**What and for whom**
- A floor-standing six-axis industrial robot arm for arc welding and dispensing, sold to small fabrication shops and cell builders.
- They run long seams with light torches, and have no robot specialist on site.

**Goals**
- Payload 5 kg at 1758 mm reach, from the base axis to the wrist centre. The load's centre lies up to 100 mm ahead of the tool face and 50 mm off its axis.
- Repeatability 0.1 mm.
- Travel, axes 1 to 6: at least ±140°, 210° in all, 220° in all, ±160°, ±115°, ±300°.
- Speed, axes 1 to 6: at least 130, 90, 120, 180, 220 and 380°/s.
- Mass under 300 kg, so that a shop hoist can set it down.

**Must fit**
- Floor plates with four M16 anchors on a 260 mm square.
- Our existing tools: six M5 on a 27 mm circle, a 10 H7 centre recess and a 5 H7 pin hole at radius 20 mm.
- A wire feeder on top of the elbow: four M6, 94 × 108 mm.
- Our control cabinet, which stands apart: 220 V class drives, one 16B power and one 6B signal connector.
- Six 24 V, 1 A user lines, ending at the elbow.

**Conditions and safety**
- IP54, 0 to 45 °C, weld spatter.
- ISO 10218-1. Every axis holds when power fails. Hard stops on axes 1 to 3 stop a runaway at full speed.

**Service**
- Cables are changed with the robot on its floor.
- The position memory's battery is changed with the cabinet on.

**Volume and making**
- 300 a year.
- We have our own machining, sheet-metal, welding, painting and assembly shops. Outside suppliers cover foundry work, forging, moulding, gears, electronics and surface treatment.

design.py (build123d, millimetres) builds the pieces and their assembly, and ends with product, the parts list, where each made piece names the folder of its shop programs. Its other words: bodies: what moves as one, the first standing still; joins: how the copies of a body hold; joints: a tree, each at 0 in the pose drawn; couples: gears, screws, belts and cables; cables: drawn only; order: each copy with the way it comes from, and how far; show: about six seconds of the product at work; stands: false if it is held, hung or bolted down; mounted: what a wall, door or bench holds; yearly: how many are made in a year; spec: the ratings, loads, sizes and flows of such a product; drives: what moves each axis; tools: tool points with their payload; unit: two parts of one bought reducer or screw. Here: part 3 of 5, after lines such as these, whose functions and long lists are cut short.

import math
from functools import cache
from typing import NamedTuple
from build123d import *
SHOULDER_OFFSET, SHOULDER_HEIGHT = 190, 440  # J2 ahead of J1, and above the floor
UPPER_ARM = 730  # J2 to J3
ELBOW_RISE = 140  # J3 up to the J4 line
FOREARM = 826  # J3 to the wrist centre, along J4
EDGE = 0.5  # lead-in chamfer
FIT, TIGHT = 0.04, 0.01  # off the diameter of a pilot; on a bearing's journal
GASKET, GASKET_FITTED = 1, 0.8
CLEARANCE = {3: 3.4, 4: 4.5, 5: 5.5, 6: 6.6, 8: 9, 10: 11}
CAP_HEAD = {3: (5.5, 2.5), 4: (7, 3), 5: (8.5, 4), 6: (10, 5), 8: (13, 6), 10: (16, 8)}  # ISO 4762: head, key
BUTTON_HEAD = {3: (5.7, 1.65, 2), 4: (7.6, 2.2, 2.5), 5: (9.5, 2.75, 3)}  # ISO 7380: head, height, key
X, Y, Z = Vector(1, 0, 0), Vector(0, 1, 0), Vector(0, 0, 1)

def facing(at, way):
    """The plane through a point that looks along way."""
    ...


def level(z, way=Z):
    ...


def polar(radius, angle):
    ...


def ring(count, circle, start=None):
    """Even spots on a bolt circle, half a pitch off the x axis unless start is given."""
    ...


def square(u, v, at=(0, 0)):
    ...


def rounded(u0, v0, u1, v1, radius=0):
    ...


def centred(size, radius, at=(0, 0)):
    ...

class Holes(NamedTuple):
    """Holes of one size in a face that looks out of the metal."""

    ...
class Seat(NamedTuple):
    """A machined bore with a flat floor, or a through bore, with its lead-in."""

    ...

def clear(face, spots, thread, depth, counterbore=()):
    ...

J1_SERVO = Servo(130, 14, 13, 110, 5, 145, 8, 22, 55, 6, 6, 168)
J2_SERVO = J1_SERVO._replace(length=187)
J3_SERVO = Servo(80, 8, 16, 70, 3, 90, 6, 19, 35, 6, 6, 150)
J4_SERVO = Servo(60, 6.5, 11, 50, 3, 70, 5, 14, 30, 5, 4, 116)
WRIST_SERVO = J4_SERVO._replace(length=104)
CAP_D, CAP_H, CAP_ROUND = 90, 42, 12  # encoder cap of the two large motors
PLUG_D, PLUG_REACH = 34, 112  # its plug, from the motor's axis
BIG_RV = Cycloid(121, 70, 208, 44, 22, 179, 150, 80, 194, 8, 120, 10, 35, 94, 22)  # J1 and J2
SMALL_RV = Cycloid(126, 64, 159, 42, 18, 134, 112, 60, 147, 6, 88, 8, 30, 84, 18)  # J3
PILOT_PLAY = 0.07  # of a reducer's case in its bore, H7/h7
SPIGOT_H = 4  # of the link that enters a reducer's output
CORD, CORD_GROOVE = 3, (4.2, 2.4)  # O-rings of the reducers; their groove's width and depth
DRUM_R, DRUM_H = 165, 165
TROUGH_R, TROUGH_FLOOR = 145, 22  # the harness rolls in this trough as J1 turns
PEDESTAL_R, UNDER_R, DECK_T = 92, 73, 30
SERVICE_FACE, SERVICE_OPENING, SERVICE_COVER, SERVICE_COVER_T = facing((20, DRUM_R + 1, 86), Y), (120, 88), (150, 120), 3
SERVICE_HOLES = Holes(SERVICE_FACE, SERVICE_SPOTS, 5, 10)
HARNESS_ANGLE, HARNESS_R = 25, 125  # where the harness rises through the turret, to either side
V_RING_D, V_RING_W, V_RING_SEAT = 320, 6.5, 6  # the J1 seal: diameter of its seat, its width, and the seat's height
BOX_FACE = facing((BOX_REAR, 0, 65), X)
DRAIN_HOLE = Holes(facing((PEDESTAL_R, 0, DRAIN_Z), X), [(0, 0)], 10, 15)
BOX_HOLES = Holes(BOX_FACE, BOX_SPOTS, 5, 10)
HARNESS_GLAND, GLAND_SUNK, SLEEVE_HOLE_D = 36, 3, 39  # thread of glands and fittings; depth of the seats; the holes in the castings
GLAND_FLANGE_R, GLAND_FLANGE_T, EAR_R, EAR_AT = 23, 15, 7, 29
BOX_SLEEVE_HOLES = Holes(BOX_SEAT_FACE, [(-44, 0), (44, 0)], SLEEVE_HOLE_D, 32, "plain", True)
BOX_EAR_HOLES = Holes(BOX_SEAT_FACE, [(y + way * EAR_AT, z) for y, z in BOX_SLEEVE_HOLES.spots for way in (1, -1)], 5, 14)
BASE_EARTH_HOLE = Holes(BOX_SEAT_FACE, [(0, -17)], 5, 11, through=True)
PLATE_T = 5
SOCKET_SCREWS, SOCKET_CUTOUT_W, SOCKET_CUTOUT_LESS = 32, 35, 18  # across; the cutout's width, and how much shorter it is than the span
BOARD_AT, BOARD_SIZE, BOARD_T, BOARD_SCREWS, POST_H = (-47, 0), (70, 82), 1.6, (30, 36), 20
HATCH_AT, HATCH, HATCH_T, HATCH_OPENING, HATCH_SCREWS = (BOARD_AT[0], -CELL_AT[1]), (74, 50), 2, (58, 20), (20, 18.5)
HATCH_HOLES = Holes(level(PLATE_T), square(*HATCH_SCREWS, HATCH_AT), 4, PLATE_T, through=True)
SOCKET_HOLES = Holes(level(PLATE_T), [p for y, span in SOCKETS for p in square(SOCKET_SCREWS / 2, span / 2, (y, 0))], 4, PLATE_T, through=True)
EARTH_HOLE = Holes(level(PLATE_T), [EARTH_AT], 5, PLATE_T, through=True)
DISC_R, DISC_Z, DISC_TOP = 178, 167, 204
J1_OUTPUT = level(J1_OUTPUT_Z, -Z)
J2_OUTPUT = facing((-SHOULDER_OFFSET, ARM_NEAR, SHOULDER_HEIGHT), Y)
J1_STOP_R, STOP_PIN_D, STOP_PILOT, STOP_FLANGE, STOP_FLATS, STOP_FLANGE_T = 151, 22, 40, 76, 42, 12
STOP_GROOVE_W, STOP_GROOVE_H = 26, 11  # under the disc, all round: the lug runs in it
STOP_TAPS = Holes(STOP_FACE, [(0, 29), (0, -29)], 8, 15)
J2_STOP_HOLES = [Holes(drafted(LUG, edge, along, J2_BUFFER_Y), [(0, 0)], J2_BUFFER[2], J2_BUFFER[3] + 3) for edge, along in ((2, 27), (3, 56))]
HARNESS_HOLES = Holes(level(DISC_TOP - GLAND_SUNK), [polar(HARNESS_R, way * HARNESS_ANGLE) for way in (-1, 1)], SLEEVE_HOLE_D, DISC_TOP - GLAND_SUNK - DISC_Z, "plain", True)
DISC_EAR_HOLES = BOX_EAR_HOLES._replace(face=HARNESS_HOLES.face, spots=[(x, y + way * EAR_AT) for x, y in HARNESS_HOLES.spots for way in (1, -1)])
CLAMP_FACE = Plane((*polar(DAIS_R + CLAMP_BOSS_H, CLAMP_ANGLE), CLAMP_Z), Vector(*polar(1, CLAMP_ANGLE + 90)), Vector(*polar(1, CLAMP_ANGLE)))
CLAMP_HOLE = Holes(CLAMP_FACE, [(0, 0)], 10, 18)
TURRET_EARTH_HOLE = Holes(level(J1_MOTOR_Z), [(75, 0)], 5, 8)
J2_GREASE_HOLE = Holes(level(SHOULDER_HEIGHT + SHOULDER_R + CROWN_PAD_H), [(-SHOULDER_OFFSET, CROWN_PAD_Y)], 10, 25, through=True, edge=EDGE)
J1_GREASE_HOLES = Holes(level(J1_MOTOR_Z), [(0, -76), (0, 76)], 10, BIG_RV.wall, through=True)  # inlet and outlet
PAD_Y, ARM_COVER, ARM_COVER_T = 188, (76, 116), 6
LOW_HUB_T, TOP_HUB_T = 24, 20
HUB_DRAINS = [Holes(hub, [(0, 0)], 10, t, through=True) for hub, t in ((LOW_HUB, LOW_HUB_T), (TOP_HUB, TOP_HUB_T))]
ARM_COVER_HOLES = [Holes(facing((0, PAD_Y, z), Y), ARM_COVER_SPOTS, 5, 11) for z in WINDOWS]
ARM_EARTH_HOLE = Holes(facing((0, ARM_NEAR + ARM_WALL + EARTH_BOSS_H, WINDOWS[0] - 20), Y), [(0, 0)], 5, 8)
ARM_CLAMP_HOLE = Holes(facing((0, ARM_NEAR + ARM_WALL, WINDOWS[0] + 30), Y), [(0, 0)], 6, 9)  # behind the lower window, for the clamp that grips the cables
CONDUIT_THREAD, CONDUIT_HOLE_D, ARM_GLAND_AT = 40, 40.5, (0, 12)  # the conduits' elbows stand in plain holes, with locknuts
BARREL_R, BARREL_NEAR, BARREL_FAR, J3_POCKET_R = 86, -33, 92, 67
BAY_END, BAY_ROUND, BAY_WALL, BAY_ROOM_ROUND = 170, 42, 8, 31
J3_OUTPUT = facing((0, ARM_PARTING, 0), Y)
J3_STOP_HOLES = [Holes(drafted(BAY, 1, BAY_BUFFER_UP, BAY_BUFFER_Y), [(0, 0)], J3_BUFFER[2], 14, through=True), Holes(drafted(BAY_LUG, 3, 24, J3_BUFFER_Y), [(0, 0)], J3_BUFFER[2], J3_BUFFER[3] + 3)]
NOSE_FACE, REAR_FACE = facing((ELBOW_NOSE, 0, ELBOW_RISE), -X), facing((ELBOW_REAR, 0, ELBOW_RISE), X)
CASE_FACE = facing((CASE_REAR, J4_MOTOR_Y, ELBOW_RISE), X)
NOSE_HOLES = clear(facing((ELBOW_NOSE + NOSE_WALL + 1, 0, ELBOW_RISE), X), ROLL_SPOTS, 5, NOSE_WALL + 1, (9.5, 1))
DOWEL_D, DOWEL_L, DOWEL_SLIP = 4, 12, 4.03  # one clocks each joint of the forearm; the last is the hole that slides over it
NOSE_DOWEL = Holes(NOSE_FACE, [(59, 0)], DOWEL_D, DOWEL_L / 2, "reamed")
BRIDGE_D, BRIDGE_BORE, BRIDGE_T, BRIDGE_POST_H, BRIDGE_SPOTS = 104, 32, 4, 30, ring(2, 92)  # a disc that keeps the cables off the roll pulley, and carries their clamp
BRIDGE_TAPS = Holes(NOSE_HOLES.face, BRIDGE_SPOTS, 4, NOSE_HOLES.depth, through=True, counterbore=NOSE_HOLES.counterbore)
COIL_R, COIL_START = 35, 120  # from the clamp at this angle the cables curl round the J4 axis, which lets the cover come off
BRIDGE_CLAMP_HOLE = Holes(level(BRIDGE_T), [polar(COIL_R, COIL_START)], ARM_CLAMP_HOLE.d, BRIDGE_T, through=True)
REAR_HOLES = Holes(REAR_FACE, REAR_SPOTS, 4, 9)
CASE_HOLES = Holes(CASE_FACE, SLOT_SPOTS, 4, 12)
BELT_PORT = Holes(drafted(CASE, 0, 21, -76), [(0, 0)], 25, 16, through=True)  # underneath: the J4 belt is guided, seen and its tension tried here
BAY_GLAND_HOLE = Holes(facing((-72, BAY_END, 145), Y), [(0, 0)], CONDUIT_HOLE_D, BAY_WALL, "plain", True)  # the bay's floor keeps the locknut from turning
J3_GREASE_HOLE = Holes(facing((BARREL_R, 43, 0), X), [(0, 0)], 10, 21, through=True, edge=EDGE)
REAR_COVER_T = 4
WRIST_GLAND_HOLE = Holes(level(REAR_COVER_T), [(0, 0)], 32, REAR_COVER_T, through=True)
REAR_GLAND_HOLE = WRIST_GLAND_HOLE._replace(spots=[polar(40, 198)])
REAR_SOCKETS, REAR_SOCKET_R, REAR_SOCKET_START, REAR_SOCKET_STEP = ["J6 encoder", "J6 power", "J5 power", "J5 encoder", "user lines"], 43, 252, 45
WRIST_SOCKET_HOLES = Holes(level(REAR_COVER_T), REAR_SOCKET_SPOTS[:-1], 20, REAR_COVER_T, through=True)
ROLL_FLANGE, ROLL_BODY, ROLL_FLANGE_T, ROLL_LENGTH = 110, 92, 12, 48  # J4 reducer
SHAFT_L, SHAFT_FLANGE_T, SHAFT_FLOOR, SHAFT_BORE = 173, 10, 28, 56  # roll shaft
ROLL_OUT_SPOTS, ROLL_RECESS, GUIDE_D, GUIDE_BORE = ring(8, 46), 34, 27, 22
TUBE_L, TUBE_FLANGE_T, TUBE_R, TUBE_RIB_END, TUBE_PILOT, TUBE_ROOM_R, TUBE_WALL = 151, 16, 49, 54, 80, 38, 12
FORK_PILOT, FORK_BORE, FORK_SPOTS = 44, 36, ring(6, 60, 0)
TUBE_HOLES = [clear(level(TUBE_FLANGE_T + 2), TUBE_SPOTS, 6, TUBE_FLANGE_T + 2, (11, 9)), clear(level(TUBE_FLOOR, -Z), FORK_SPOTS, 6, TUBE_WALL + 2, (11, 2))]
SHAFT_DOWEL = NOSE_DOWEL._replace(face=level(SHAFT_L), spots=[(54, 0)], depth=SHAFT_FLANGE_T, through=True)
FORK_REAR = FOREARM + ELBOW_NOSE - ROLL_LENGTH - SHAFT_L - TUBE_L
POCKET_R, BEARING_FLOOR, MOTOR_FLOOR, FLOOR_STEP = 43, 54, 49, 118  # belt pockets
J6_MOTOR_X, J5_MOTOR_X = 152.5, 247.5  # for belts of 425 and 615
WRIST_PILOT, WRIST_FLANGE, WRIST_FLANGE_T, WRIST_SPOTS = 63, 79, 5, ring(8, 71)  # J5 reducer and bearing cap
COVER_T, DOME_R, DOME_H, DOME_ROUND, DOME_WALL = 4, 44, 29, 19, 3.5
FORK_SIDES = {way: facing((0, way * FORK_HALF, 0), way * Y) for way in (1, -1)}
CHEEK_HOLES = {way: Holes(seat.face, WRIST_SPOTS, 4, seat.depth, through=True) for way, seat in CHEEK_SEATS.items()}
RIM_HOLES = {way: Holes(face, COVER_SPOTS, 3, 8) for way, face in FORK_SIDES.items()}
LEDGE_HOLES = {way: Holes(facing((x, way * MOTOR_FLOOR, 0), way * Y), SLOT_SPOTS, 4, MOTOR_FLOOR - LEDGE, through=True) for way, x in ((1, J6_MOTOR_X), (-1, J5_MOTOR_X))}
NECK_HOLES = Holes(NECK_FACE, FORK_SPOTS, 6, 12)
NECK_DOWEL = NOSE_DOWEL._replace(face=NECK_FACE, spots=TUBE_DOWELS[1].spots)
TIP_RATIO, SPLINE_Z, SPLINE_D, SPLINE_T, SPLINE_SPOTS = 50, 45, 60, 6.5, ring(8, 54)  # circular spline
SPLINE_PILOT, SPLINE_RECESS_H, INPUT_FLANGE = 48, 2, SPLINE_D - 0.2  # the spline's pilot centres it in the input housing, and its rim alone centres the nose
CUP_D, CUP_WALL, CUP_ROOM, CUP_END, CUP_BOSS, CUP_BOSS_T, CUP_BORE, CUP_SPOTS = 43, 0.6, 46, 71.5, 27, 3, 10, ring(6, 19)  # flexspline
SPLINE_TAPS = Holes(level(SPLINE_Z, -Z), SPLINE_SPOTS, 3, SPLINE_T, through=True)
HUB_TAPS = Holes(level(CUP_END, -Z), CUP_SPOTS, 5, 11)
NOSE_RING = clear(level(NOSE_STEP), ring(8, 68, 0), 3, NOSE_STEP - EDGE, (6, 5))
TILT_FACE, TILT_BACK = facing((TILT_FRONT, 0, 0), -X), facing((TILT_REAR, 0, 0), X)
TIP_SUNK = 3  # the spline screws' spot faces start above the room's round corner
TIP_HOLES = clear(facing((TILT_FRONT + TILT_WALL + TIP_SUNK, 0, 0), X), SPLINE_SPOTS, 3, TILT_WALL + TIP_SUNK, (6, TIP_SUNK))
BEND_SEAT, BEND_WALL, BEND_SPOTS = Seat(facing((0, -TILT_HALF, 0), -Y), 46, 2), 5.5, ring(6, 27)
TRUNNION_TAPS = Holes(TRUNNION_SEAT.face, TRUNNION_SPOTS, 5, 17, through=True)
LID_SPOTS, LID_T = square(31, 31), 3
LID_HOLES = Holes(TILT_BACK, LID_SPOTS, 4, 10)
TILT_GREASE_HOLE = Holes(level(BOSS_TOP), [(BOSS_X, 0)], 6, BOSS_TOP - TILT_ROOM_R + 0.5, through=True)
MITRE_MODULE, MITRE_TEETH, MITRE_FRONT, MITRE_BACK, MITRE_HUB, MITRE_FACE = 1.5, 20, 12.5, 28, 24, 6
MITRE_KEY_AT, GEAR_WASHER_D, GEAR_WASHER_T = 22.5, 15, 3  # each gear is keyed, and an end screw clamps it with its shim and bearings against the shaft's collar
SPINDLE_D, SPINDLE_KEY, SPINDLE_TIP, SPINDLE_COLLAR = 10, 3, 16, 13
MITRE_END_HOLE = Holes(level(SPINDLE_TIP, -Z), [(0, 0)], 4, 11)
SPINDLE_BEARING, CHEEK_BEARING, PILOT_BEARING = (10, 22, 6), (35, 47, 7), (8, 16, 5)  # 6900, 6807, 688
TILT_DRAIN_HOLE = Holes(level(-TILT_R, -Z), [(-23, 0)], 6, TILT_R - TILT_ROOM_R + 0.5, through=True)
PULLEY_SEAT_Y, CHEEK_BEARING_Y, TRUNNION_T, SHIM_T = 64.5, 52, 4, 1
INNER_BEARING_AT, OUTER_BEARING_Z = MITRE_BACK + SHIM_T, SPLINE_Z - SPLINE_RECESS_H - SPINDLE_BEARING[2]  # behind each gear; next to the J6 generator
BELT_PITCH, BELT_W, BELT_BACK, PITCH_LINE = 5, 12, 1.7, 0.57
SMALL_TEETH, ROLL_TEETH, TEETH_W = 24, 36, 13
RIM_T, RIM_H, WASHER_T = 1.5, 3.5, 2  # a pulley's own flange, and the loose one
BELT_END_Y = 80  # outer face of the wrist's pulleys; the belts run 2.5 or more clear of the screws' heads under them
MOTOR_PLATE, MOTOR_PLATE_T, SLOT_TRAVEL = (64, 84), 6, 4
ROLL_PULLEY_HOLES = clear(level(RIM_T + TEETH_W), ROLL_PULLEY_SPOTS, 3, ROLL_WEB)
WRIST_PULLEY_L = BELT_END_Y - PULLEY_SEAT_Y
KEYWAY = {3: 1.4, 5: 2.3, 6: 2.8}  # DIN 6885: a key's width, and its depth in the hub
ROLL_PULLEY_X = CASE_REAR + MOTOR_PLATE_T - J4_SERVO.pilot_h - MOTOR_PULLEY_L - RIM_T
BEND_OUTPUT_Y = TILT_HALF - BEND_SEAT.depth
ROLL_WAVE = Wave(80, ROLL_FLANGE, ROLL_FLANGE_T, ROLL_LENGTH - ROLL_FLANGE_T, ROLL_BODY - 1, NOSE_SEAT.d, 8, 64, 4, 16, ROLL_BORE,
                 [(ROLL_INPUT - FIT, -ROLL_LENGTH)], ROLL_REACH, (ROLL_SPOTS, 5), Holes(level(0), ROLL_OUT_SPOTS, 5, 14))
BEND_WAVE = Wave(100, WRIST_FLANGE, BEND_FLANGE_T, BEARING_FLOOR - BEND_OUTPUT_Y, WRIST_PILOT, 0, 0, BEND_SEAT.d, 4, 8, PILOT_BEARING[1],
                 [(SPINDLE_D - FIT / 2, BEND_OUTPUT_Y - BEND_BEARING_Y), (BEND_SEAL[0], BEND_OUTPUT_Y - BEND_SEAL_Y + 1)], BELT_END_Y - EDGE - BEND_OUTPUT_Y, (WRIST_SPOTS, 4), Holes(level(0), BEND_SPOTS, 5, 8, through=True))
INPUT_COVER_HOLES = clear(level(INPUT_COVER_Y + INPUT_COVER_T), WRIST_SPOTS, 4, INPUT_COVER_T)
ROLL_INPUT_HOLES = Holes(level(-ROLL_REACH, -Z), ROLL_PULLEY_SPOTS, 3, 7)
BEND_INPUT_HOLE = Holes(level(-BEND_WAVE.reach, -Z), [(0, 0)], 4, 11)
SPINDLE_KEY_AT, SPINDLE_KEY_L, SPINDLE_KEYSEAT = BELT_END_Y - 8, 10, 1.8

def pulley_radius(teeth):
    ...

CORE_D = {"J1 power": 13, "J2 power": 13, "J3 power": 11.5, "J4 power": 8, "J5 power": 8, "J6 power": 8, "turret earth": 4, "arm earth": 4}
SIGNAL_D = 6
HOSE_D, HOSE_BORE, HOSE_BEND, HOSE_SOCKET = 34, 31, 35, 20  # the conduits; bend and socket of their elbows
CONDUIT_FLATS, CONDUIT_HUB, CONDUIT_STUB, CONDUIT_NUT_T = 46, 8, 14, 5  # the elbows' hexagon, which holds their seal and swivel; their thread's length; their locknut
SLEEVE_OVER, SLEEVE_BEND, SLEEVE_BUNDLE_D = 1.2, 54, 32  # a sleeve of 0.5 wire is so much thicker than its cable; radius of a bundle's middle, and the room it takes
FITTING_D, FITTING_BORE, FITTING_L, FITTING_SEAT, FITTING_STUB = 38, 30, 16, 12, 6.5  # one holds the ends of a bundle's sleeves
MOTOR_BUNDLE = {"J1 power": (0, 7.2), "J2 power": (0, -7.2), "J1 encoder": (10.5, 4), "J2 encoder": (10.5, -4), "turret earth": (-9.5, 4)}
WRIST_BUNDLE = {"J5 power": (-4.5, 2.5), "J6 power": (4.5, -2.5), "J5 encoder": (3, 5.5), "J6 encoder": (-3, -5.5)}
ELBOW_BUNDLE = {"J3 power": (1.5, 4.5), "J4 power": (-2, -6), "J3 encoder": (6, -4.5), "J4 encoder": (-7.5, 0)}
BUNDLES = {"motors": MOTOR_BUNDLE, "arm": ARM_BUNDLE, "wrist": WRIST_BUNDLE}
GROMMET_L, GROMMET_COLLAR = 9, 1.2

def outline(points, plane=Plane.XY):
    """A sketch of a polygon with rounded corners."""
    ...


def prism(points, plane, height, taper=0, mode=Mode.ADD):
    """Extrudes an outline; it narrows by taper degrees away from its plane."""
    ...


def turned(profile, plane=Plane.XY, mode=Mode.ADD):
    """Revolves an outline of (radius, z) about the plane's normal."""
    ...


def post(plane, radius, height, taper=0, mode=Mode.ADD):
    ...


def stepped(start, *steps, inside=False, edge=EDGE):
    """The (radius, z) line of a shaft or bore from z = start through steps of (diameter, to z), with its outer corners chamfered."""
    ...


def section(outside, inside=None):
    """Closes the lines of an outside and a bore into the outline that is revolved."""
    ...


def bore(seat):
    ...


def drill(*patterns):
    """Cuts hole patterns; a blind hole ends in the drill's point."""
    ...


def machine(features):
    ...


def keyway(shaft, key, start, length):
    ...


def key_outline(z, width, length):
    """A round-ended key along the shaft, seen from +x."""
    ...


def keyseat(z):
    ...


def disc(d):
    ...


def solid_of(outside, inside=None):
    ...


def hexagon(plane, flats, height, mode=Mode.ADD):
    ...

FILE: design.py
@cache
def make_screw(standard, d, length):
    """A cap screw (ISO4762), button head screw (ISO7380) or set screw (ISO4026), head up from z = 0."""
    tip = min(0.12 * d, 0.6)
    shank = [(0, -length), (d / 2 - tip, -length), (d / 2, tip - length), (d / 2, 0)]
    if standard == "ISO4762":
        (head, key), height = CAP_HEAD[d], d
        top = [(head / 2, 0), (head / 2, 0.9 * d), (head / 2 - 0.09 * d, d)]
    elif standard == "ISO7380":
        head, height, key = BUTTON_HEAD[d]
        top = [(head / 2, 0), (head / 2, 0.15 * height), (0.42 * head, 0.5 * height), (0.22 * head + 0.2, height)]
    else:
        key, height, top = d / 2, 0, []
    with BuildPart() as screw:
        turned([*shank, *top, (0, height)])
        hexagon(level(height), key, -0.55 * (height or 0.7 * d), Mode.SUBTRACT)
    return screw.part


def motor_rooms(servo):
    """z of the ends of a motor's stator, brake and encoder."""
    return [(-round(a * servo.length), -round(b * servo.length)) for a, b in ((0.6, 0.16), (0.8, 0.66), (0.96, 0.85))]


def motor_plugs(servo):
    """The middle of a motor's power plug and of its encoder plug."""
    half, z = servo.flange / 2, -round(0.7 * servo.length)
    if servo.flange > 100:
        return (half + 13, 0, z), (PLUG_REACH - 12, 0, -servo.length - CAP_H / 2 + 1)
    return (half + 6, 9, z), (half + 6, -9, z)


def make_motor(servo):
    half, c, large = servo.flange / 2, servo.corner, servo.flange > 100
    stator, brake, encoder = motor_rooms(servo)
    turns = ((1, 1, 1), (-1, 1, -1), (-1, -1, 1), (1, -1, -1))
    with BuildPart() as motor:
        if large:
            prism([p for a, b, way in turns for p in [(a * half, b * (half - c)), (a * (half - c), b * half)][::way]], Plane.XY, -servo.length)
            turned([(0, -servo.length), (CAP_D / 2, -servo.length), (CAP_D / 2, -servo.length - CAP_H, CAP_ROUND), (0, -servo.length - CAP_H)])
            turned([(0, 0), (PLUG_D / 2, 0), (PLUG_D / 2, PLUG_REACH, 4), (0, PLUG_REACH)], facing((0, 0, motor_plugs(servo)[1][2]), X))
            prism(centred((26, 30), 6, motor_plugs(servo)[0][:2]), level(motor_plugs(servo)[0][2] - 15), 30)
        else:
            cap = 20 * (servo.flange < 70)
            prism(centred((servo.flange, servo.flange), 4), Plane.XY, -servo.flange_t)
            relief = [p for a, b, way in turns for p in [(a * half, b * (half - c)), (a * (half - c), b * (half - c), c / 2), (a * (half - c), b * half)][::way]]
            prism(relief, Plane.XY, cap - servo.length)
            post(Plane.XY, half - 3, -servo.length)
            for x, y, z in motor_plugs(servo):
                prism(centred((12, 14), 0, (x, y)), level(z - 8), 16)
        turned(section(stepped(-1, (servo.pilot - FIT, servo.pilot_h))))
        rear = level(-servo.length, -Z)
        drill(clear(rear, ring(4, servo.circle), servo.screw, servo.length, (CAP_HEAD[servo.screw][0] + 1, servo.length - servo.flange_t)))
        post(level(servo.pilot_h), servo.shaft / 2 + 2.05, encoder[1] - servo.pilot_h, mode=Mode.SUBTRACT)
        for (z0, z1), share in ((stator, 0.84), (brake, 0.7), (encoder, 0.6)):
            post(level(z0), share * half, z1 - z0, mode=Mode.SUBTRACT)
    return motor.part


def motor_ring(servo, room, outer, inner, gap=0):
    z0, z1 = motor_rooms(servo)[room]
    return solid_of(stepped(z0 + gap, (outer * servo.flange, z1 - gap), edge=0), stepped(z0 + gap, (inner, z1 - gap), inside=True, edge=0))


def make_stator(servo):
    return motor_ring(servo, 0, 0.84, round(0.52 * servo.flange) + 1)


def make_brake(servo):
    return motor_ring(servo, 1, 0.7, servo.shaft + 4.5)


def make_encoder(servo):
    return motor_ring(servo, 2, 0.6, 8.5)


def rotor_end_hole(servo):
    return Holes(level(servo.shaft_l), [(0, 0)], servo.end_screw, 3 * servo.end_screw)


def shaft_key(shaft, key, z, length):
    prism(key_outline(z, key - FIT / 2, length), Plane.YZ, shaft / 2 + KEYWAY[key] - 0.3)


def make_rotor(servo):
    (z0, z1), _, encoder = motor_rooms(servo)
    journal, magnets = servo.shaft + 4, round(0.52 * servo.flange)
    with BuildPart() as rotor:
        turned(section(stepped(encoder[0] + 2, (8, encoder[1] + 1), (journal, z0 + 0.2), (magnets, z1 - 0.2), (journal, servo.pilot_h), (servo.shaft - FIT / 2, servo.shaft_l))))
        shaft_key(servo.shaft, servo.key, 0.62 * servo.shaft_l, 0.6 * servo.shaft_l)
        drill(rotor_end_hole(servo))
    return rotor.part


def carrier_line(rv, play):
    """The carrier's outside, with the ridge on which the two main bearings hold it."""
    return stepped(-rv.length, (rv.carrier + play, -rv.seat - play), (rv.carrier + 8 + play, rv.flange_t - rv.seat + play), (rv.carrier + play, 0), edge=0)


def make_cycloid_case(rv):
    (width, depth), groove = CORD_GROOVE, -rv.seat - 7
    with BuildPart() as case:
        turned(section(stepped(-rv.length + 10, (rv.pilot - PILOT_PLAY, -rv.seat), (rv.flange, rv.flange_t - rv.seat), (rv.pilot, -8))))
        turned(section(carrier_line(rv, 0.1)), mode=Mode.SUBTRACT)
        turned(rounded(rv.pilot / 2 - depth, groove - width / 2, rv.pilot / 2, groove + width / 2), mode=Mode.SUBTRACT)
        drill(clear(level(rv.flange_t - rv.seat), rv.case_spots, rv.case_screw, rv.flange_t))
    return case.part


def carrier_holes(rv):
    return Holes(level(0), rv.out_spots, rv.out_screw, 2 * rv.out_screw)


def gear_steps(rv, servo):
    """z of the input gear's start, of the end of its hub and of its end."""
    return servo.pilot_h + 3 - rv.motor, servo.shaft_l + 5 - rv.motor, servo.shaft_l + 19 - rv.motor


def make_cycloid_carrier(rv, servo):
    (width, depth), groove = CORD_GROOVE, rv.recess / 2 + 6
    with BuildPart() as carrier:
        turned(section(carrier_line(rv, 0), stepped(-rv.length, (rv.hub + 1, gear_steps(rv, servo)[1] + 1), (rv.hub - 8, -SPIGOT_H - 1), (rv.recess, 0), inside=True)))
        turned(rounded(groove - width / 2, -depth, groove + width / 2, 0), mode=Mode.SUBTRACT)
        drill(carrier_holes(rv))
    return carrier.part


def make_input_gear(rv, servo):
    start, hub, end = gear_steps(rv, servo)
    seat = servo.shaft_l - rv.motor
    with BuildPart() as gear:
        turned(section(stepped(start, (rv.hub, hub), (rv.hub - 9, end)), stepped(start, (servo.shaft, seat), (CLEARANCE[servo.end_screw], end), inside=True)))
        keyway(servo.shaft, servo.key, start, seat - start)
    return gear.part


def flexspline_line(wave, play):
    """The output's outside, with the ridge of its crossed-roller bearing."""
    back, d = -wave.front - wave.flange_t, wave.output - FIT + play
    return stepped(back - play, (d, -wave.proud - 7 - play), (d + 4, -wave.proud - 3 + play), (d, 0), edge=EDGE * (not play))


def make_wave_case(wave):
    back = -wave.front - wave.flange_t
    boss = [(wave.boss - FIT, back)] if wave.boss else []
    with BuildPart() as case:
        turned(section(stepped(back - wave.boss_l, *boss, (wave.flange - FIT, -wave.front), (wave.body - FIT, -wave.proud))))
        turned(section(flexspline_line(wave, 0.1)), mode=Mode.SUBTRACT)
        if boss:
            post(level(back), wave.shaft[-1][0] / 2 + 0.05, -wave.boss_l, mode=Mode.SUBTRACT)
        drill(clear(level(-wave.front), *wave.case_holes, wave.flange_t))
    return case.part


def make_flexspline(wave):
    with BuildPart() as output:
        turned(section(flexspline_line(wave, 0)))
        post(level(-wave.solid), wave.output / 2 - 1.5, -wave.front - wave.flange_t, mode=Mode.SUBTRACT)
        bore(Seat(level(0), wave.hollow, wave.solid, 0))
        if wave is ROLL_WAVE:
            bore(Seat(level(0), ROLL_RECESS, SPIGOT_H + 1))
        else:
            post(level(-wave.front), wave.output, -wave.flange_t, mode=Mode.SUBTRACT)
        drill(wave.out_holes)
    return output.part


def make_roll_generator():
    wave = ROLL_WAVE
    top = -wave.front - wave.flange_t + 7
    with BuildPart() as generator:
        turned(section(stepped(-wave.reach, (wave.shaft[-1][0], top - 6.5), (wave.output - 3.2, top))))
        machine([Seat(level(top), wave.hollow, wave.reach + top, 0), ROLL_INPUT_HOLES])
    return generator.part


def make_bend_generator():
    wave, (journal, _, width) = BEND_WAVE, PILOT_BEARING
    top = -wave.solid - EDGE
    with BuildPart() as generator:
        turned(section(stepped(-wave.reach, *wave.shaft, (wave.output - 3.2, top), (SPINDLE_D, -width), (journal - FIT / 2, -EDGE))))
        keyseat(BEND_OUTPUT_Y - SPINDLE_KEY_AT)
        drill(BEND_INPUT_HOLE)
    return generator.part


def make_circular_spline():
    start, end = SPLINE_Z - SPLINE_RECESS_H + 0.2, SPLINE_Z + SPLINE_T
    with BuildPart() as spline:
        turned(section(stepped(start, (SPLINE_PILOT - FIT / 2, SPLINE_Z), (SPLINE_D - FIT, end), edge=0.3), stepped(start, (CUP_D + 0.1, end), inside=True, edge=0)))
        drill(SPLINE_TAPS)
    return spline.part


def make_cup():
    floor = CUP_END - 1
    with BuildPart() as cup:
        inside = stepped(SPLINE_Z, (CUP_D - 2 * CUP_WALL, CUP_END - CUP_BOSS_T), (CUP_BORE, CUP_END), inside=True, edge=0)
        turned(section(stepped(SPLINE_Z, (CUP_D, floor), (CUP_BOSS, CUP_END), edge=0), inside))
        turned(rounded(CUP_BOSS / 2 + 1, SPLINE_Z, CUP_D / 2 - CUP_WALL, floor - CUP_WALL), mode=Mode.SUBTRACT)
        drill(clear(level(CUP_END), CUP_SPOTS, 5, CUP_BOSS_T))
    return cup.part


def make_tip_generator():
    shaft = [(SPINDLE_D - FIT / 2, OUTER_BEARING_Z + SPINDLE_BEARING[2]), (SPINDLE_COLLAR, SPLINE_Z)]
    with BuildPart() as generator:
        turned(section(stepped(SPINDLE_TIP, *shaft, (CUP_D - 2 * CUP_WALL - 0.1, SPLINE_Z + SPLINE_T), edge=0.3)))
        keyseat(MITRE_KEY_AT)
        drill(MITRE_END_HOLE)
    return generator.part


def make_mitre_gear():
    """A straight mitre gear with the apex of its pitch cone at the origin and its hub toward +z."""
    m, pitch_r = MITRE_MODULE, MITRE_MODULE * MITRE_TEETH / 2
    cone, slant = pitch_r * math.sqrt(2), math.sqrt(0.5)  # cone distance, which is also the radius of the back cone's spur gear
    inner = 1 - MITRE_FACE / cone

    def on_cone(height, share):
        return share * (pitch_r + height * slant), share * (pitch_r - height * slant)

    def flank(height, way):
        pressure = math.acos(min(cone * math.cos(math.radians(20)) / (cone + height), 1))
        half = (math.pi * m / 4 + 0.06) / cone + math.tan(pressure) - pressure - math.tan(math.radians(20)) + math.radians(20)
        return (cone + height) * math.cos(half) - cone, way * (cone + height) * math.sin(half)

    def gap(share):
        plane = Plane((share * pitch_r, 0, share * pitch_r), (slant, 0, -slant), (slant, 0, slant))
        points = [flank(k * m, way) for way in (1, -1) for k in (-1.25, -0.8, -0.4, 0, 0.4, 0.8, 1.3)[::way]]
        return outline([(share * u, share * v) for u, v in points], plane).face()

    heel, toe = on_cone(-2.2 * m, 1), (on_cone(-2.2 * m, inner)[0], MITRE_FRONT)
    with BuildPart() as cutter:
        loft([gap(inner - 0.08), gap(1.06)], ruled=True)
    with BuildPart() as gear:
        turned([(SPINDLE_D / 2, MITRE_FRONT), toe, on_cone(m, inner), on_cone(m, 1), heel, (MITRE_HUB / 2, heel[1]), (MITRE_HUB / 2, MITRE_BACK), (SPINDLE_D / 2, MITRE_BACK)])
        add([cutter.part.rotate(Axis.Z, 360 * k / MITRE_TEETH) for k in range(MITRE_TEETH)], mode=Mode.SUBTRACT)
        keyway(SPINDLE_D, SPINDLE_KEY, MITRE_FRONT, MITRE_BACK - MITRE_FRONT)
    return gear.part


def make_belt(far, teeth):
    """An endless belt round a motor's pulley at the origin and a pulley of so many teeth at x = far, drawn without its teeth"""
    with BuildPart() as belt:
        for back, mode in ((BELT_BACK, Mode.ADD), (0, Mode.SUBTRACT)):
            r0, r1 = pulley_radius(SMALL_TEETH) + back, pulley_radius(teeth) + back
            way, lean = math.copysign(1, far), math.degrees(math.acos((r0 - r1) / abs(far)))
            (x0, y0), (x1, y1) = polar(r0, lean), polar(r1, lean)
            with BuildSketch():
                with BuildLine():
                    ThreePointArc((way * x0, y0), (-way * r0, 0), (way * x0, -y0))
                    ThreePointArc((far + way * x1, y1), (far + way * r1, 0), (far + way * x1, -y1))
                    for s in (1, -1):
                        Line((way * x0, s * y0), (far + way * x1, s * y1))
                make_face()
            extrude(amount=BELT_W, mode=mode)
    return belt.part


def make_inner_ring(d, outer, width):
    return solid_of(stepped(0, (d + 0.32 * (outer - d), width), edge=0), stepped(0, (d, width), inside=True, edge=0.3))


def make_outer_ring(d, outer, width):
    return solid_of(stepped(0, (outer, width), edge=0.3), stepped(0, (d + 0.32 * (outer - d) + 0.6, width), inside=True, edge=0))


def make_lip_seal(d, outer, width):
    """Its open side, at z = 0, faces the grease."""
    r, rim = d / 2, outer / 2 + 0.15  # DIN 3760: the rubber case is 0.3 over its bore
    k = min((outer - d) / 10, width / 4, 1)
    lip = [(r + k, width), (r + 0.6 * k, 3 * k), (r - 0.25 * k, 2 * k), (r + 0.6 * k, k), (r + 2 * k, k), (r + 2.5 * k, width - 1.5 * k)]
    with BuildPart() as seal:
        turned([(rim, 0), (rim, width), *lip, (rim - 1.5 * k, width - 1.5 * k), (rim - 1.5 * k, 0)])
    return seal.part


def make_o_ring(inner, cord):
    with BuildPart() as o_ring:
        Torus((inner + cord) / 2, cord / 2)
    return o_ring.part


def make_v_ring():
    """It is made with a bore of 292 and stretched over its seat; its lip is drawn a little into the turret's disc."""
    r, tip = V_RING_D / 2 - 0.45, V_RING_SEAT + DISC_Z - DRUM_H + 0.3
    with BuildPart() as v_ring:
        turned([(r, 0), (r + V_RING_W, 0), (r + V_RING_W, 3.4), (r + 2, 4), (r + V_RING_W + 0.5, tip - 1), (r + V_RING_W, tip), (r, 5.5)])
    return v_ring.part


def make_buffer(d, height, thread, stud):
    return solid_of([*stepped(-stud, (thread, 0))[:2], (thread / 2, 0), (d / 2, 0), (d / 2, height, 3), (d / 4, height)])


GLAND_H, GLAND_THREAD = 9, 8


def cable_holes(bundle, top, depth):
    drill(*(Holes(level(top), [spot], CORE_D.get(core, SIGNAL_D) + 0.4, depth, "plain", True) for core, spot in bundle.items()))


def make_gland(d, bundle):
    """A low split gland with its face seal; the insert, which grips and seals each cable, is drawn open"""
    with BuildPart() as gland:
        hexagon(Plane.XY, d + 5, GLAND_H)
        post(Plane.XY, d / 2, -GLAND_THREAD)
        bore(Seat(level(GLAND_H), d - 2, 2))
        cable_holes(bundle, GLAND_H, GLAND_H + GLAND_THREAD)
    return gland.part


DOME_NECK, DOME_GLAND_H = 10, 22


def make_wrist_gland():
    """Its insert lies in the dome, beyond a plain neck in which the cables are free to twist."""
    d = WRIST_GLAND_HOLE.d
    with BuildPart() as gland:
        turned(section(stepped(-GLAND_THREAD, (d, 0), (d + 4, DOME_NECK), edge=0), stepped(-GLAND_THREAD, (d - 6, DOME_NECK), inside=True, edge=0)))
        hexagon(level(DOME_NECK), d + 5, DOME_GLAND_H - DOME_NECK)
        cable_holes(entering(WRIST_BUNDLE), DOME_GLAND_H, DOME_GLAND_H - DOME_NECK)
    return gland.part


def make_sleeve_fitting():
    """Its thread points to -z; the spring sleeves are potted in its other end, and the potting isn't drawn"""
    outside = stepped(-FITTING_STUB, (HARNESS_GLAND, 0), (FITTING_D, FITTING_L))
    with BuildPart() as fitting:
        turned(section(outside, stepped(-FITTING_STUB, (FITTING_BORE, FITTING_L - FITTING_SEAT), (SLEEVE_BUNDLE_D + 2, FITTING_L), inside=True, edge=0.3)))
    return fitting.part


def make_conduit_elbow():
    """Its thread points to -z, and its socket to +x; thread, seal and bend are drawn as one"""
    wall, way, mouth = HOSE_D / 2 + 3, HOSE_BORE / 2 + 1, facing((HOSE_BEND, 0, CONDUIT_HUB + HOSE_BEND), X)
    with BuildPart() as elbow:
        hexagon(Plane.XY, CONDUIT_FLATS, CONDUIT_HUB)
        post(Plane.XY, CONDUIT_THREAD / 2, -CONDUIT_STUB)
        post(mouth, wall + 1, HOSE_SOCKET)
        for radius, mode in ((wall, Mode.ADD), (way, Mode.SUBTRACT)):
            revolve(outline(disc(2 * radius), level(CONDUIT_HUB)), Axis((HOSE_BEND, 0, CONDUIT_HUB), Y), 90, mode=mode)
        post(level(CONDUIT_HUB), way, -CONDUIT_HUB - CONDUIT_STUB, mode=Mode.SUBTRACT)
        post(mouth, HOSE_D / 2 + 0.25, HOSE_SOCKET, mode=Mode.SUBTRACT)
    return elbow.part


CONDUIT_NUT_TAP = Holes(level(CONDUIT_NUT_T), [(0, 0)], CONDUIT_THREAD, CONDUIT_NUT_T, through=True)


def make_conduit_nut():
    with BuildPart() as nut:
        hexagon(Plane.XY, CONDUIT_FLATS, CONDUIT_NUT_T)
        drill(CONDUIT_NUT_TAP)
    return nut.part


class Clamp(NamedTuple):
    """A hinged ring on a stand-off; what it grips runs along x."""

    thread: int
    stud: float
    flats: float
    height: float  # seat to the ring's axis
    width: float
    bore: float
    outer: float


HOSE_CLAMP = Clamp(CLAMP_HOLE.d, 15, 19, 72, 24, HOSE_D + 0.5, HOSE_D + 10)
CABLE_CLAMP = Clamp(ARM_CLAMP_HOLE.d, 6, 10, 23, 14, 30, 36)  # its rubber lining, which squeezes the bundle, is drawn open


def make_clamp(size):
    axis = facing((-size.width / 2, 0, size.height), X)
    with BuildPart() as clamp:
        post(Plane.XY, size.thread / 2, -size.stud)
        hexagon(Plane.XY, size.flats, size.height - size.bore / 2)
        post(axis, size.outer / 2, size.width)
        post(axis, size.bore / 2 + 0.05, size.width, mode=Mode.SUBTRACT)
    return clamp.part


def make_port_plug():
    with BuildPart() as plug:
        turned(section(stepped(-GLAND_THREAD, (BELT_PORT.d, 0), (BELT_PORT.d + 5, 4))))
        hexagon(level(4), 10, -6, Mode.SUBTRACT)
    return plug.part


def make_grommet():
    """Its collar is pinched between the fork and the tube's spigot."""
    with BuildPart() as grommet:
        turned(section(stepped(-GROMMET_L, (FORK_BORE + 0.4, 0), (FORK_PILOT - 1, GROMMET_COLLAR), edge=0.3)))
        cable_holes(entering(WRIST_BUNDLE), GROMMET_COLLAR, GROMMET_L + GROMMET_COLLAR)
    return grommet.part


WRIST_SOCKET_H, WRIST_SOCKET_BACK, WRIST_PLUG_D, WRIST_PLUG_L = 15, 18, 20, 47  # the plug's length is that outside the socket
COUPLING = Holes(level(WRIST_SOCKET_H), [(0, 0)], 12, 8, through=True)  # IEC 61076-2: M12 x 1


def make_wrist_socket():
    with BuildPart() as socket:
        hexagon(Plane.XY, WRIST_SOCKET_HOLES.d + 4, 4)
        turned(section(stepped(-WRIST_SOCKET_BACK, (16, -GLAND_THREAD), (WRIST_SOCKET_HOLES.d, 1), (16, WRIST_SOCKET_H))))
        drill(COUPLING)
    return socket.part


def make_wrist_plug():
    """Its threaded nose, coupling nut, shell with the screen clamp, and cable gland."""
    return solid_of(stepped(1 - COUPLING.depth, (COUPLING.d, 0), (WRIST_PLUG_D, 14), (WRIST_PLUG_D - 2, WRIST_PLUG_L - 10), (WRIST_PLUG_D - 4, WRIST_PLUG_L)))


SOCKET_FLANGE_T, SOCKET_H, SOCKET_INSERT = 4, 26, 14


def make_socket(span):
    with BuildPart() as socket:
        prism(centred((43, span + 10), 4), Plane.XY, SOCKET_FLANGE_T)
        prism(centred((41, span - 12), 5), Plane.XY, SOCKET_H)
        prism(centred((SOCKET_CUTOUT_W, span - SOCKET_CUTOUT_LESS), 3), level(SOCKET_H), -10, mode=Mode.SUBTRACT)
        prism(centred((SOCKET_CUTOUT_W - 2, span - SOCKET_CUTOUT_LESS - 4), 3), Plane.XY, -SOCKET_INSERT)
        drill(clear(level(SOCKET_FLANGE_T), square(SOCKET_SCREWS / 2, span / 2), 4, SOCKET_FLANGE_T))
    return socket.part


def make_user_socket():
    with BuildPart() as socket:
        hexagon(Plane.XY, 15, 3)
        turned(section(stepped(-10, (12, 13))))
        bore(Seat(level(13), 9, 8, 0))
    return socket.part


BOARD_POST, BRIDGE_POST = (3, 5.5, POST_H, PLATE_T), (4, 7, BRIDGE_POST_H, 8)  # thread, flats, height, stud


def post_tap(thread, flats, height, stud):
    return Holes(level(height), [(0, 0)], thread, 2 * thread)


def make_post(thread, flats, height, stud):
    with BuildPart() as spacer:
        hexagon(Plane.XY, flats, height)
        post(Plane.XY, thread / 2, -stud)
        drill(post_tap(thread, flats, height, stud))
    return spacer.part


def make_earth_lug():
    with BuildPart() as lug:
        prism(rounded(-5, -5, 5, 20, 4), Plane.XY, 1)
        prism(rounded(-2.5, 11, 2.5, 20), Plane.XY, 5)
        drill(Holes(level(1), [(0, 0)], 5.3, 1, "plain", True))
    return lug.part


def make_spindle_key():
    with BuildPart() as key:
        prism(key_outline(0, SPINDLE_KEY, SPINDLE_KEY_L), Plane.YZ, SPINDLE_KEY)
    return key.part


def make_dowel():
    return solid_of(stepped(0, (DOWEL_D, DOWEL_L), edge=0.4))


# ---------------------------------------------------------------- where everything stands in the home pose
ARM = Pos(-SHOULDER_OFFSET, 0, SHOULDER_HEIGHT)
ELBOW = ARM * Pos(0, 0, UPPER_ARM)
WRIST = ELBOW * Pos(-FOREARM, 0, ELBOW_RISE)
SLEEVE = ELBOW * NOSE_FACE.location
SHAFT = SLEEVE * Pos(0, 0, ROLL_LENGTH)
TUBE = SHAFT * Pos(0, 0, SHAFT_L)
NOSE = WRIST * TILT_FACE.location
TIP = WRIST * facing((0, 0, 0), -X).location
BEND = WRIST * facing((0, -BEND_OUTPUT_Y, 0), Y).location
CHEEK_AXIS = WRIST * facing((0, 0, 0), Y).location
INPUT_COVER = WRIST * facing((0, 0, 0), -Y).location
SPINDLE = CHEEK_AXIS * Rot(0, 0, 180 / MITRE_TEETH)
QUARTER, HALF_TURN = Rot(0, 0, 90), Rot(0, 0, 180)
TIP_MITRE = TIP * QUARTER
OUTPUT = {1: J1_OUTPUT.location, 2: J2_OUTPUT.location, 3: ELBOW * J3_OUTPUT.location}
CYCLOID = {1: BIG_RV, 2: BIG_RV, 3: SMALL_RV}
SERVO = {1: J1_SERVO, 2: J2_SERVO, 3: J3_SERVO, 4: J4_SERVO, 5: WRIST_SERVO, 6: WRIST_SERVO}
MOTOR = {j: OUTPUT[j] * Pos(0, 0, -rv.motor) for j, rv in CYCLOID.items()}
MOTOR[4] = ELBOW * facing(CASE_FACE.offset(MOTOR_PLATE_T).origin, -X).location
MOTOR[5], MOTOR[6] = (WRIST * LEDGE_HOLES[way].face.location for way in (-1, 1))
BELTED = (4, 5, 6)
MOTOR_CASE = MOTOR | {4: MOTOR[4] * QUARTER}
BELT_Z = BELT_END_Y - MOTOR_FLOOR - (TEETH_W + BELT_W) / 2
ROLL_PULLEY = ELBOW * facing((ROLL_PULLEY_X, 0, ELBOW_RISE), X).location

WRIST_PULLEYS = [WRIST * facing((0, -PULLEY_SEAT_Y, 0), -Y).location, SPINDLE * Pos(0, 0, PULLEY_SEAT_Y)]
PULLEY_ENDS = [*(MOTOR[j] * Pos(0, 0, BELT_END_Y - MOTOR_FLOOR) for j in BELTED), *(place * Pos(0, 0, WRIST_PULLEY_L) for place in WRIST_PULLEYS)]
SEALED, SQUEEZED = Pos(0, 0, GASKET_FITTED), Pos(0, 0, (GASKET_FITTED - GASKET) / 2)
PLATE = BOX_FACE.location * SEALED
BOARD_PLACE = PLATE * Pos(*BOARD_AT, -POST_H) * Rot(180, 0, 0)
HATCH_PLACE = PLATE * Pos(*HATCH_AT, PLATE_T)
ARM_PADS = [ARM * holes.face.location for holes in ARM_COVER_HOLES]
REAR = ELBOW * REAR_FACE.location * SEALED
BRIDGE = ELBOW * BRIDGE_TAPS.face.offset(BRIDGE_POST_H - BRIDGE_TAPS.counterbore[1]).location
SIDES = [WRIST * FORK_SIDES[way].location for way in (-1, 1)]
LID = WRIST * TILT_BACK.location * SEALED


def on(place, holes, grip=0):
    return [place * seat for seat in holes.seats(grip)]


def inward(places):
    return [place * Rot(180, 0, 0) for place in places]


J2_BUFFERS, J3_BUFFERS = [holes.face.location for holes in J2_STOP_HOLES], [ELBOW * holes.face.location for holes in J3_STOP_HOLES]
BOX_FLANGES, TURRET_FLANGES = (dict(zip(("motors", "arm"), seats)) for seats in (BOX_SLEEVE_HOLES.seats(), [seat * QUARTER for seat in HARNESS_HOLES.seats()]))
BOX_GLANDS, TURRET_GLANDS = ({trunk: seat * Pos(0, 0, GLAND_FLANGE_T) for trunk, seat in seats.items()} for seats in (BOX_FLANGES, TURRET_FLANGES))
GLAND_FLANGES = [*BOX_FLANGES.values(), *TURRET_FLANGES.values()]
GLAND_SEATS = [*(pad * SEALED * Pos(*ARM_GLAND_AT, ARM_COVER_T) for pad in ARM_PADS), *on(ELBOW, BAY_GLAND_HOLE)]
CONDUIT_ELBOWS = [seat * Rot(0, 0, swivel) for seat, swivel in zip(GLAND_SEATS, (90, -30, 5))]  # lower cover, upper cover, bay
CONDUIT_NUTS = inward(seat * Pos(0, 0, -wall) * QUARTER for seat, wall in zip(GLAND_SEATS, (ARM_COVER_T, ARM_COVER_T, BAY_WALL)))
CONDUIT_CLAMP = CLAMP_FACE.location  # it is locked with the conduit level, and so keeps the turret's run still
CABLE_CLAMPS = [ARM * ARM_CLAMP_HOLE.face.location * Rot(0, 0, -90), on(BRIDGE, BRIDGE_CLAMP_HOLE)[0] * Rot(0, 0, COIL_START + 90)]
EARTH_POINTS = [*inward(on(PLATE, EARTH_HOLE, -PLATE_T)), BASE_EARTH_HOLE.seats()[0], TURRET_EARTH_HOLE.seats()[0] * HALF_TURN, ARM * ARM_EARTH_HOLE.face.location]
WRIST_GLAND = on(REAR, WRIST_GLAND_HOLE)[0]
WRIST_SOCKETS = dict(zip(REAR_SOCKETS, on(REAR, WRIST_SOCKET_HOLES)))
WRIST_PLUGS = {core: seat * Pos(0, 0, WRIST_SOCKET_H) for core, seat in WRIST_SOCKETS.items()}
MITRES = [TIP_MITRE, SPINDLE]
DOWELS = [on(place, holes, -DOWEL_L / 2)[0] for place, holes in ((ELBOW, NOSE_DOWEL), (SHAFT, SHAFT_DOWEL), (WRIST, NECK_DOWEL))]
CAP, BUTTON, SET = "ISO4762", "ISO7380", "ISO4026"


def case_screws(j):
    rv = CYCLOID[j]
    return CAP, rv.case_screw, {8: 35, 6: 30}[rv.case_screw], [OUTPUT[j] * Pos(u, v, rv.flange_t - rv.seat) for u, v in rv.case_spots]


def motor_screws(j):
    servo = SERVO[j]
    return CAP, servo.screw, {8: 25, 6: 16, 5: 12}[servo.screw], inward(MOTOR[j] * Pos(u, v, -servo.flange_t) for u, v in ring(4, servo.circle))


# name: standard, thread, length, places
# Cap screws are of class 12.9. Those on turning shafts get thread lock; plugs, and screws in holes that are tapped through a sealed wall, get thread sealant.
# The machined faces that are screwed tight together on the tilt housing, the fork's cheeks, the elbow's nose, the J4 belt case and the turret's disc get flange sealant, which is not drawn
SCREWS = {
    **{f"J{j} case screw": case_screws(j) for j in CYCLOID},
    **{f"J{j} motor screw": motor_screws(j) for j in SERVO},
    "J1 output screw": (CAP, 10, 45, on(OUTPUT[1], carrier_holes(BIG_RV), DECK_T)),
    "J2 output screw": (CAP, 10, 40, on(OUTPUT[2], carrier_holes(BIG_RV), LOW_HUB_T)),
    "J3 output screw": (CAP, 8, 35, on(OUTPUT[3], carrier_holes(SMALL_RV), TOP_HUB_T)),
    "Input gear screw": (CAP, 6, 35, [OUTPUT[j] * Pos(0, 0, gear_steps(rv, SERVO[j])[2]) for j, rv in CYCLOID.items()]),
    "J1 stop screw": (CAP, 8, 25, STOP_TAPS.seats(STOP_FLANGE_T)),
    "Grease plug": (SET, 10, 10, [*DRAIN_HOLE.seats(-1), *J1_GREASE_HOLES.seats(), *J2_GREASE_HOLE.seats(-1),
                                  *(place for holes in HUB_DRAINS for place in inward(on(ARM, holes, -holes.depth))), *on(ELBOW, J3_GREASE_HOLE, -2)]),
    "Wrist grease plug": (SET, 6, 6, [*on(WRIST, TILT_GREASE_HOLE, -1), *on(WRIST, TILT_DRAIN_HOLE, -0.2)]),
    "Connector plate screw": (CAP, 5, 12, BOX_HOLES.seats(GASKET_FITTED + PLATE_T)),
    "Gland flange screw": (CAP, 5, 25, [*BOX_EAR_HOLES.seats(GLAND_FLANGE_T), *DISC_EAR_HOLES.seats(GLAND_FLANGE_T)]),
    "Trough cover screw": (BUTTON, 5, 12, SERVICE_HOLES.seats(GASKET_FITTED + SERVICE_COVER_T)),
    "Socket screw": (CAP, 4, 8, on(PLATE, SOCKET_HOLES, SOCKET_FLANGE_T)),
    "Hatch screw": (CAP, 4, 8, on(PLATE, HATCH_HOLES, GASKET_FITTED + HATCH_T)),
    "Board screw": (CAP, 3, 6, [BOARD_PLACE * Pos(u, v, BOARD_T) for u, v in square(*BOARD_SCREWS)]),
    "Earth screw": (CAP, 5, 6, [place * Pos(0, 0, 1) for place in EARTH_POINTS]),
    "Arm cover screw": (CAP, 5, 16, [place for holes in ARM_COVER_HOLES for place in on(ARM, holes, GASKET_FITTED + ARM_COVER_T)]),
    "Elbow cover screw": (CAP, 4, 12, on(ELBOW, REAR_HOLES, GASKET_FITTED + REAR_COVER_T)),
    "Sleeve screw": (CAP, 5, 30, on(ELBOW, NOSE_HOLES, -1)),
    "Roll shaft screw": (CAP, 5, 40, on(SHAFT, ROLL_WAVE.out_holes, SHAFT_FLOOR)),
    "Roll pulley screw": (CAP, 3, 12, on(ROLL_PULLEY, ROLL_PULLEY_HOLES, WASHER_T)),
    "Bridge screw": (CAP, 4, 10, [BRIDGE * Pos(u, v, BRIDGE_T) for u, v in BRIDGE_SPOTS]),
    "Tube screw": (CAP, 6, 16, on(TUBE, TUBE_HOLES[0], -TUBE_HOLES[0].counterbore[1])),
    "Fork screw": (CAP, 6, 22, on(WRIST, NECK_HOLES, TUBE_WALL)),
    "J4 plate screw": (CAP, 4, 12, on(ELBOW, CASE_HOLES, MOTOR_PLATE_T)),
    "Wrist plate screw": (CAP, 4, 12, [place for way in (-1, 1) for place in on(WRIST, LEDGE_HOLES[way], MOTOR_PLATE_T)]),
    "Pulley screw with thread lock": (BUTTON, 4, 12, [place * Pos(0, 0, WASHER_T) for place in PULLEY_ENDS]),
    "J5 case screw": (CAP, 4, 16, on(INPUT_COVER, INPUT_COVER_HOLES)),
    "J5 output screw": (CAP, 5, 12, on(BEND, BEND_WAVE.out_holes, BEND_WALL)),
    "Bearing cap screw": (CAP, 4, 12, on(WRIST, CHEEK_HOLES[1], WRIST_FLANGE_T)),
    "Trunnion screw": (CAP, 5, 16, on(WRIST, TRUNNION_TAPS, TRUNNION_T)),
    "Spline screw": (CAP, 3, 16, on(WRIST, TIP_HOLES, -TIP_SUNK)),
    "Nose screw": (CAP, 3, 20, on(NOSE, NOSE_RING, -NOSE_RING.counterbore[1])),
    "Flange screw": (CAP, 5, 12, on(TIP, HUB_TAPS, CUP_BOSS_T)),
    "Mitre screw with thread lock": (CAP, 4, 16, inward(place * Pos(0, 0, MITRE_FRONT - GEAR_WASHER_T) for place in MITRES)),
    "Lid screw": (BUTTON, 4, 12, on(WRIST, LID_HOLES, GASKET_FITTED + LID_T)),
    "Side cover screw": (BUTTON, 3, 12, [place for way in (-1, 1) for place in on(WRIST, RIM_HOLES[way], GASKET_FITTED + COVER_T)]),
}


def screws(name):
    *size, places = SCREWS[name]
    return [place * make_screw(*size) for place in places]


# ---------------------------------------------------------------- the way of the harness
def at(place, *point):
    return (place * Pos(*point)).position


def way_of(place, way=Z):
    return at(place, *way) - place.position


def j1_loop(trunk):
    """From a gland of the box round one side of the trough to a gland of the turret, as (name, body, point, direction)."""
    box, rise = BOX_FLANGES[trunk].position, TURRET_FLANGES[trunk].position
    hand, low, high = math.copysign(1, box.Y), TROUGH_FLOOR + SLEEVE_BUNDLE_D / 2 + 1, DISC_Z - SLEEVE_BUNDLE_D / 2 - 2
    inner, bend, sweep, upright = HARNESS_R - 5, 155, math.degrees(SLEEVE_BEND / HARNESS_R), DISC_Z + STOP_GROOVE_H
    centre = Vector(box.X - FITTING_L, abs(box.Y) + SLEEVE_BEND)  # of the first bend, from the fitting into the trough

    def trough(angle, z, sense, radius=HARNESS_R):
        return Vector(*polar(radius, hand * angle), z), Vector(*polar(sense * hand, hand * angle + 90), 0)

    return [
        ("box", "base", box + X * (GLAND_FLANGE_T + GLAND_H + 1), -X),
        ("sleeve", "base", box - X * (FITTING_L - FITTING_SEAT), -X),
        ("", "base", box - X * FITTING_L, -X),
        ("", "base", *trough(X.get_angle(centre), box.Z, 1, centre.length - SLEEVE_BEND)),
        # the bend rolls half as far as J1 turns, 80 degrees each way; here it stays with the base
        *(("", "base", *trough(angle, low, 1, inner)) for angle in (80, bend - sweep)),
        ("", "base", trough(bend, (low + high) / 2, 1)[0], Z),
        ("", "base", *trough(bend - sweep, high, -1)),
        ("", "turret", *trough(HARNESS_ANGLE + sweep, upright - SLEEVE_BEND, -1)),
        ("", "turret", Vector(rise.X, rise.Y, upright), Z),
        ("riser", "turret", rise - Z * (FITTING_L - FITTING_SEAT), Z),
        ("turret", "turret", rise + Z * (GLAND_FLANGE_T + GLAND_H + 1), Z),
    ]


def through_elbow(name, body, place, sense):
    """The stations of a conduit's elbow, outward (sense 1) or inward."""
    top = CONDUIT_HUB + HOSE_BEND
    spots = [(name, (0, 0, -CONDUIT_STUB - 2), Z), ("", (0, 0, CONDUIT_HUB), Z), (f"{name} socket", (HOSE_BEND + 1, 0, top), X), ("", (HOSE_BEND + HOSE_SOCKET, 0, top), X)]
    return [(label, body, at(place, *point), way_of(place, way) * sense) for label, point, way in spots[::sense]]


def through_clamp(body, place, size):
    return [("", body, at(place, k * size.width / 2, 0, size.height), way_of(place, X)) for k in (-1, 1)]


def coil(name, angle):
    """A station of the curl behind the bridge, which draws nearer to the cover once it has passed its clamp."""
    climb = 0.06 * (angle > COIL_START)  # a degree
    point = at(BRIDGE, *polar(COIL_R, angle), BRIDGE_T + CABLE_CLAMP.height + climb * (angle - COIL_START))
    return name, "elbow", point, way_of(BRIDGE, (*polar(math.radians(COIL_R), angle + 90), climb))


def trunks():
    """The stations of the three bundles: to the turret's motors, up the arm, and along J4."""
    lower, upper, bay = CONDUIT_ELBOWS
    arm = [
        *j1_loop("arm"),
        # an arch of 280 over the dais's corner
        ("", "turret", Vector(136, 147, 296), Vector(-0.06, 0.97, -0.24)),
        *through_clamp("turret", CONDUIT_CLAMP, HOSE_CLAMP),
        # a bow of 510 between clamp and elbow, which are 492 apart at the most
        ("", "upper arm", at(ARM, 26, 249, -54), Vector(-0.37, -0.04, 0.93)),
        *through_elbow("lower", "upper arm", lower, -1),
        *through_clamp("upper arm", CABLE_CLAMPS[0], CABLE_CLAMP),
        ("", "upper arm", at(upper, 0, 0, -CONDUIT_STUB - HOSE_BEND - 7) - Z * (HOSE_BEND + 5), Z),
        *through_elbow("upper", "upper arm", upper, 1),
        # an arch between two swivelling elbows, which stays beside the arm as J3 turns
        ("", "elbow", at(ELBOW, 149, 225, 30), Vector(-0.29, -0.1, 0.95)),
        *through_elbow("bay", "elbow", bay, -1),
        coil("", 90), coil("", COIL_START), coil("motors", COIL_START + 15),
        *(coil(core, REAR_SOCKET_START + k * REAR_SOCKET_STEP - 55) for k, core in enumerate(REAR_SOCKETS)),
    ]
    wrist = [
        ("cover", "elbow", at(WRIST_GLAND, 0, 0, DOME_GLAND_H + 1), -X),
        ("", "elbow", at(WRIST_GLAND, 0, 0, -GLAND_THREAD), -X),
        ("", "forearm", at(SHAFT, 0, 0, SHAFT_FLOOR + 10), -X),
        ("", "forearm", at(WRIST, FORK_REAR + 10, 0, 0), -X),
        ("fork", "forearm", at(WRIST, FORK_REAR - 18, 0, 0), -X),
    ]
    return {"motors": j1_loop("motors"), "arm": arm, "wrist": wrist}


@cache
def stations(trunk):
    """The stations as (name, body, plane); the bundle runs through them without twist."""
    across, heading, planes = Z, -X, []
    for name, body, point, way in trunks()[trunk]:
        way = way.normalized()
        if heading.cross(way).length > 1e-6:
            across = across.rotate(Axis((0, 0, 0), heading.cross(way)), heading.get_angle(way))
        heading = way
        planes.append((name, body, Plane(point, across, way)))
    return planes


def clocked(seat, trunk, station):
    """Turns a gland on its seat until its insert suits the bundle."""
    plane = next(plane for name, _, plane in stations(trunk) if name == station)
    return Plane(seat.position, plane.x_dir * plane.z_dir.dot(way_of(seat)), way_of(seat)).location


def entering(bundle):
    """The bundle as the insert of a gland sees it, when it runs in at the gland's top."""
    return {core: (-u, v) for core, (u, v) in bundle.items()}


def along(trunk, core=None, first=None, last=None):
    """One cable's points in a bundle, or those of its middle, between two stations."""
    names = [name for name, *_ in stations(trunk)]
    part = stations(trunk)[names.index(first) if first else 0:names.index(last) + 1 if last else None]
    return [(body, plane.from_local_coords(BUNDLES[trunk].get(core, (0, 0))), plane.z_dir) for _, body, plane in part]


def branch(j, kind):
    """A motor's cable from the end of its bundle to its plug."""
    encoder = kind == "encoder"
    plug = at(MOTOR_CASE[j], *motor_plugs(SERVO[j])[encoder])
    if j == 1:
        return [("turret", plug - Z * PLUG_D / 2, Z) if encoder else ("turret", plug - Z * 15, Vector(-0.4, 0.6, 0.7))]
    if j == 2:
        end = [("turret", plug + Vector(0, 45, -40), Z - Y), ("turret", plug + Y * PLUG_D / 2, -Y)] if encoder else [("turret", plug - Z * 15, Z)]
        return [("turret", Vector(62, -80, 296 + 11 * encoder), Vector(-1, -0.25, 0.1)), ("turret", Vector(-45, -88, 345 + 14 * encoder), Vector(-0.8, -0.4, 0.4)), *end]
    if j in (3, 4):
        gland = at(on(REAR, REAR_GLAND_HOLE)[0], *ELBOW_BUNDLE[f"J{j} {kind}"], 0)
        out = [("elbow", gland - X * 10, X), ("elbow", gland + X * 11, X)]
        if j == 4:
            return [*out, ("elbow", (gland + plug) / 2 + X * 34, -Y), ("elbow", plug + X * 8, -X)]
        down = at(ELBOW, plug.X - ELBOW.position.X + 6 + 8 * encoder, BARREL_NEAR - 12, 84)
        return [*out, ("elbow", down, -Z), ("elbow", Vector(down.X, down.Y, plug.Z + 30), -Z), ("elbow", plug + Y * 8, -Y)]
    if j == 5:
        return [("forearm", plug + X * 6 - Y * 6, Y - X)]
    over = math.copysign(WRIST_SERVO.flange / 2 + 6, plug.Z - WRIST.position.Z)
    return [*(("forearm", at(WRIST, J5_MOTOR_X + k * 30, 14, over), -X) for k in (1, -1)), ("forearm", plug + Y * 8, -Y)]


def wrist_loop(core):
    """A wrist motor's cable from its plug on the elbow's cover round to the gland on the J4 axis."""
    plug = at(WRIST_PLUGS[core], 0, 0, WRIST_PLUG_L)
    gland = along("wrist", core)[0][1]
    back = Vector(plug.X, gland.Y - 8, gland.Z)
    return [("elbow", plug, X), ("elbow", (plug + back) / 2 + X * (plug - back).length / 2, back - plug), ("elbow", back, -X)]


def cable(d, points, finish="black rubber"):
    return {"d": d, "finish": finish, "through": [[body, [round(c, 2) for c in point], [round(c, 3) for c in way.normalized()]] for body, point, way in points]}


def from_box(start, core, last=None):
    """From a plug on the connector plate along the cable's bundle; a bow in the box lets the plate come out far enough to reach the plugs."""
    run = along("motors" if core in MOTOR_BUNDLE else "arm", core, last=last)
    gland = run[0][1]
    middle, across = (start + gland) / 2, gland.Y - start.Y
    bow = ("base", middle, Vector(-0.2, math.copysign(1, across), 0)) if abs(across) > 55 else ("base", middle - Y * math.copysign(28, gland.Y), -X)
    return [("base", start, -X), bow, *run]
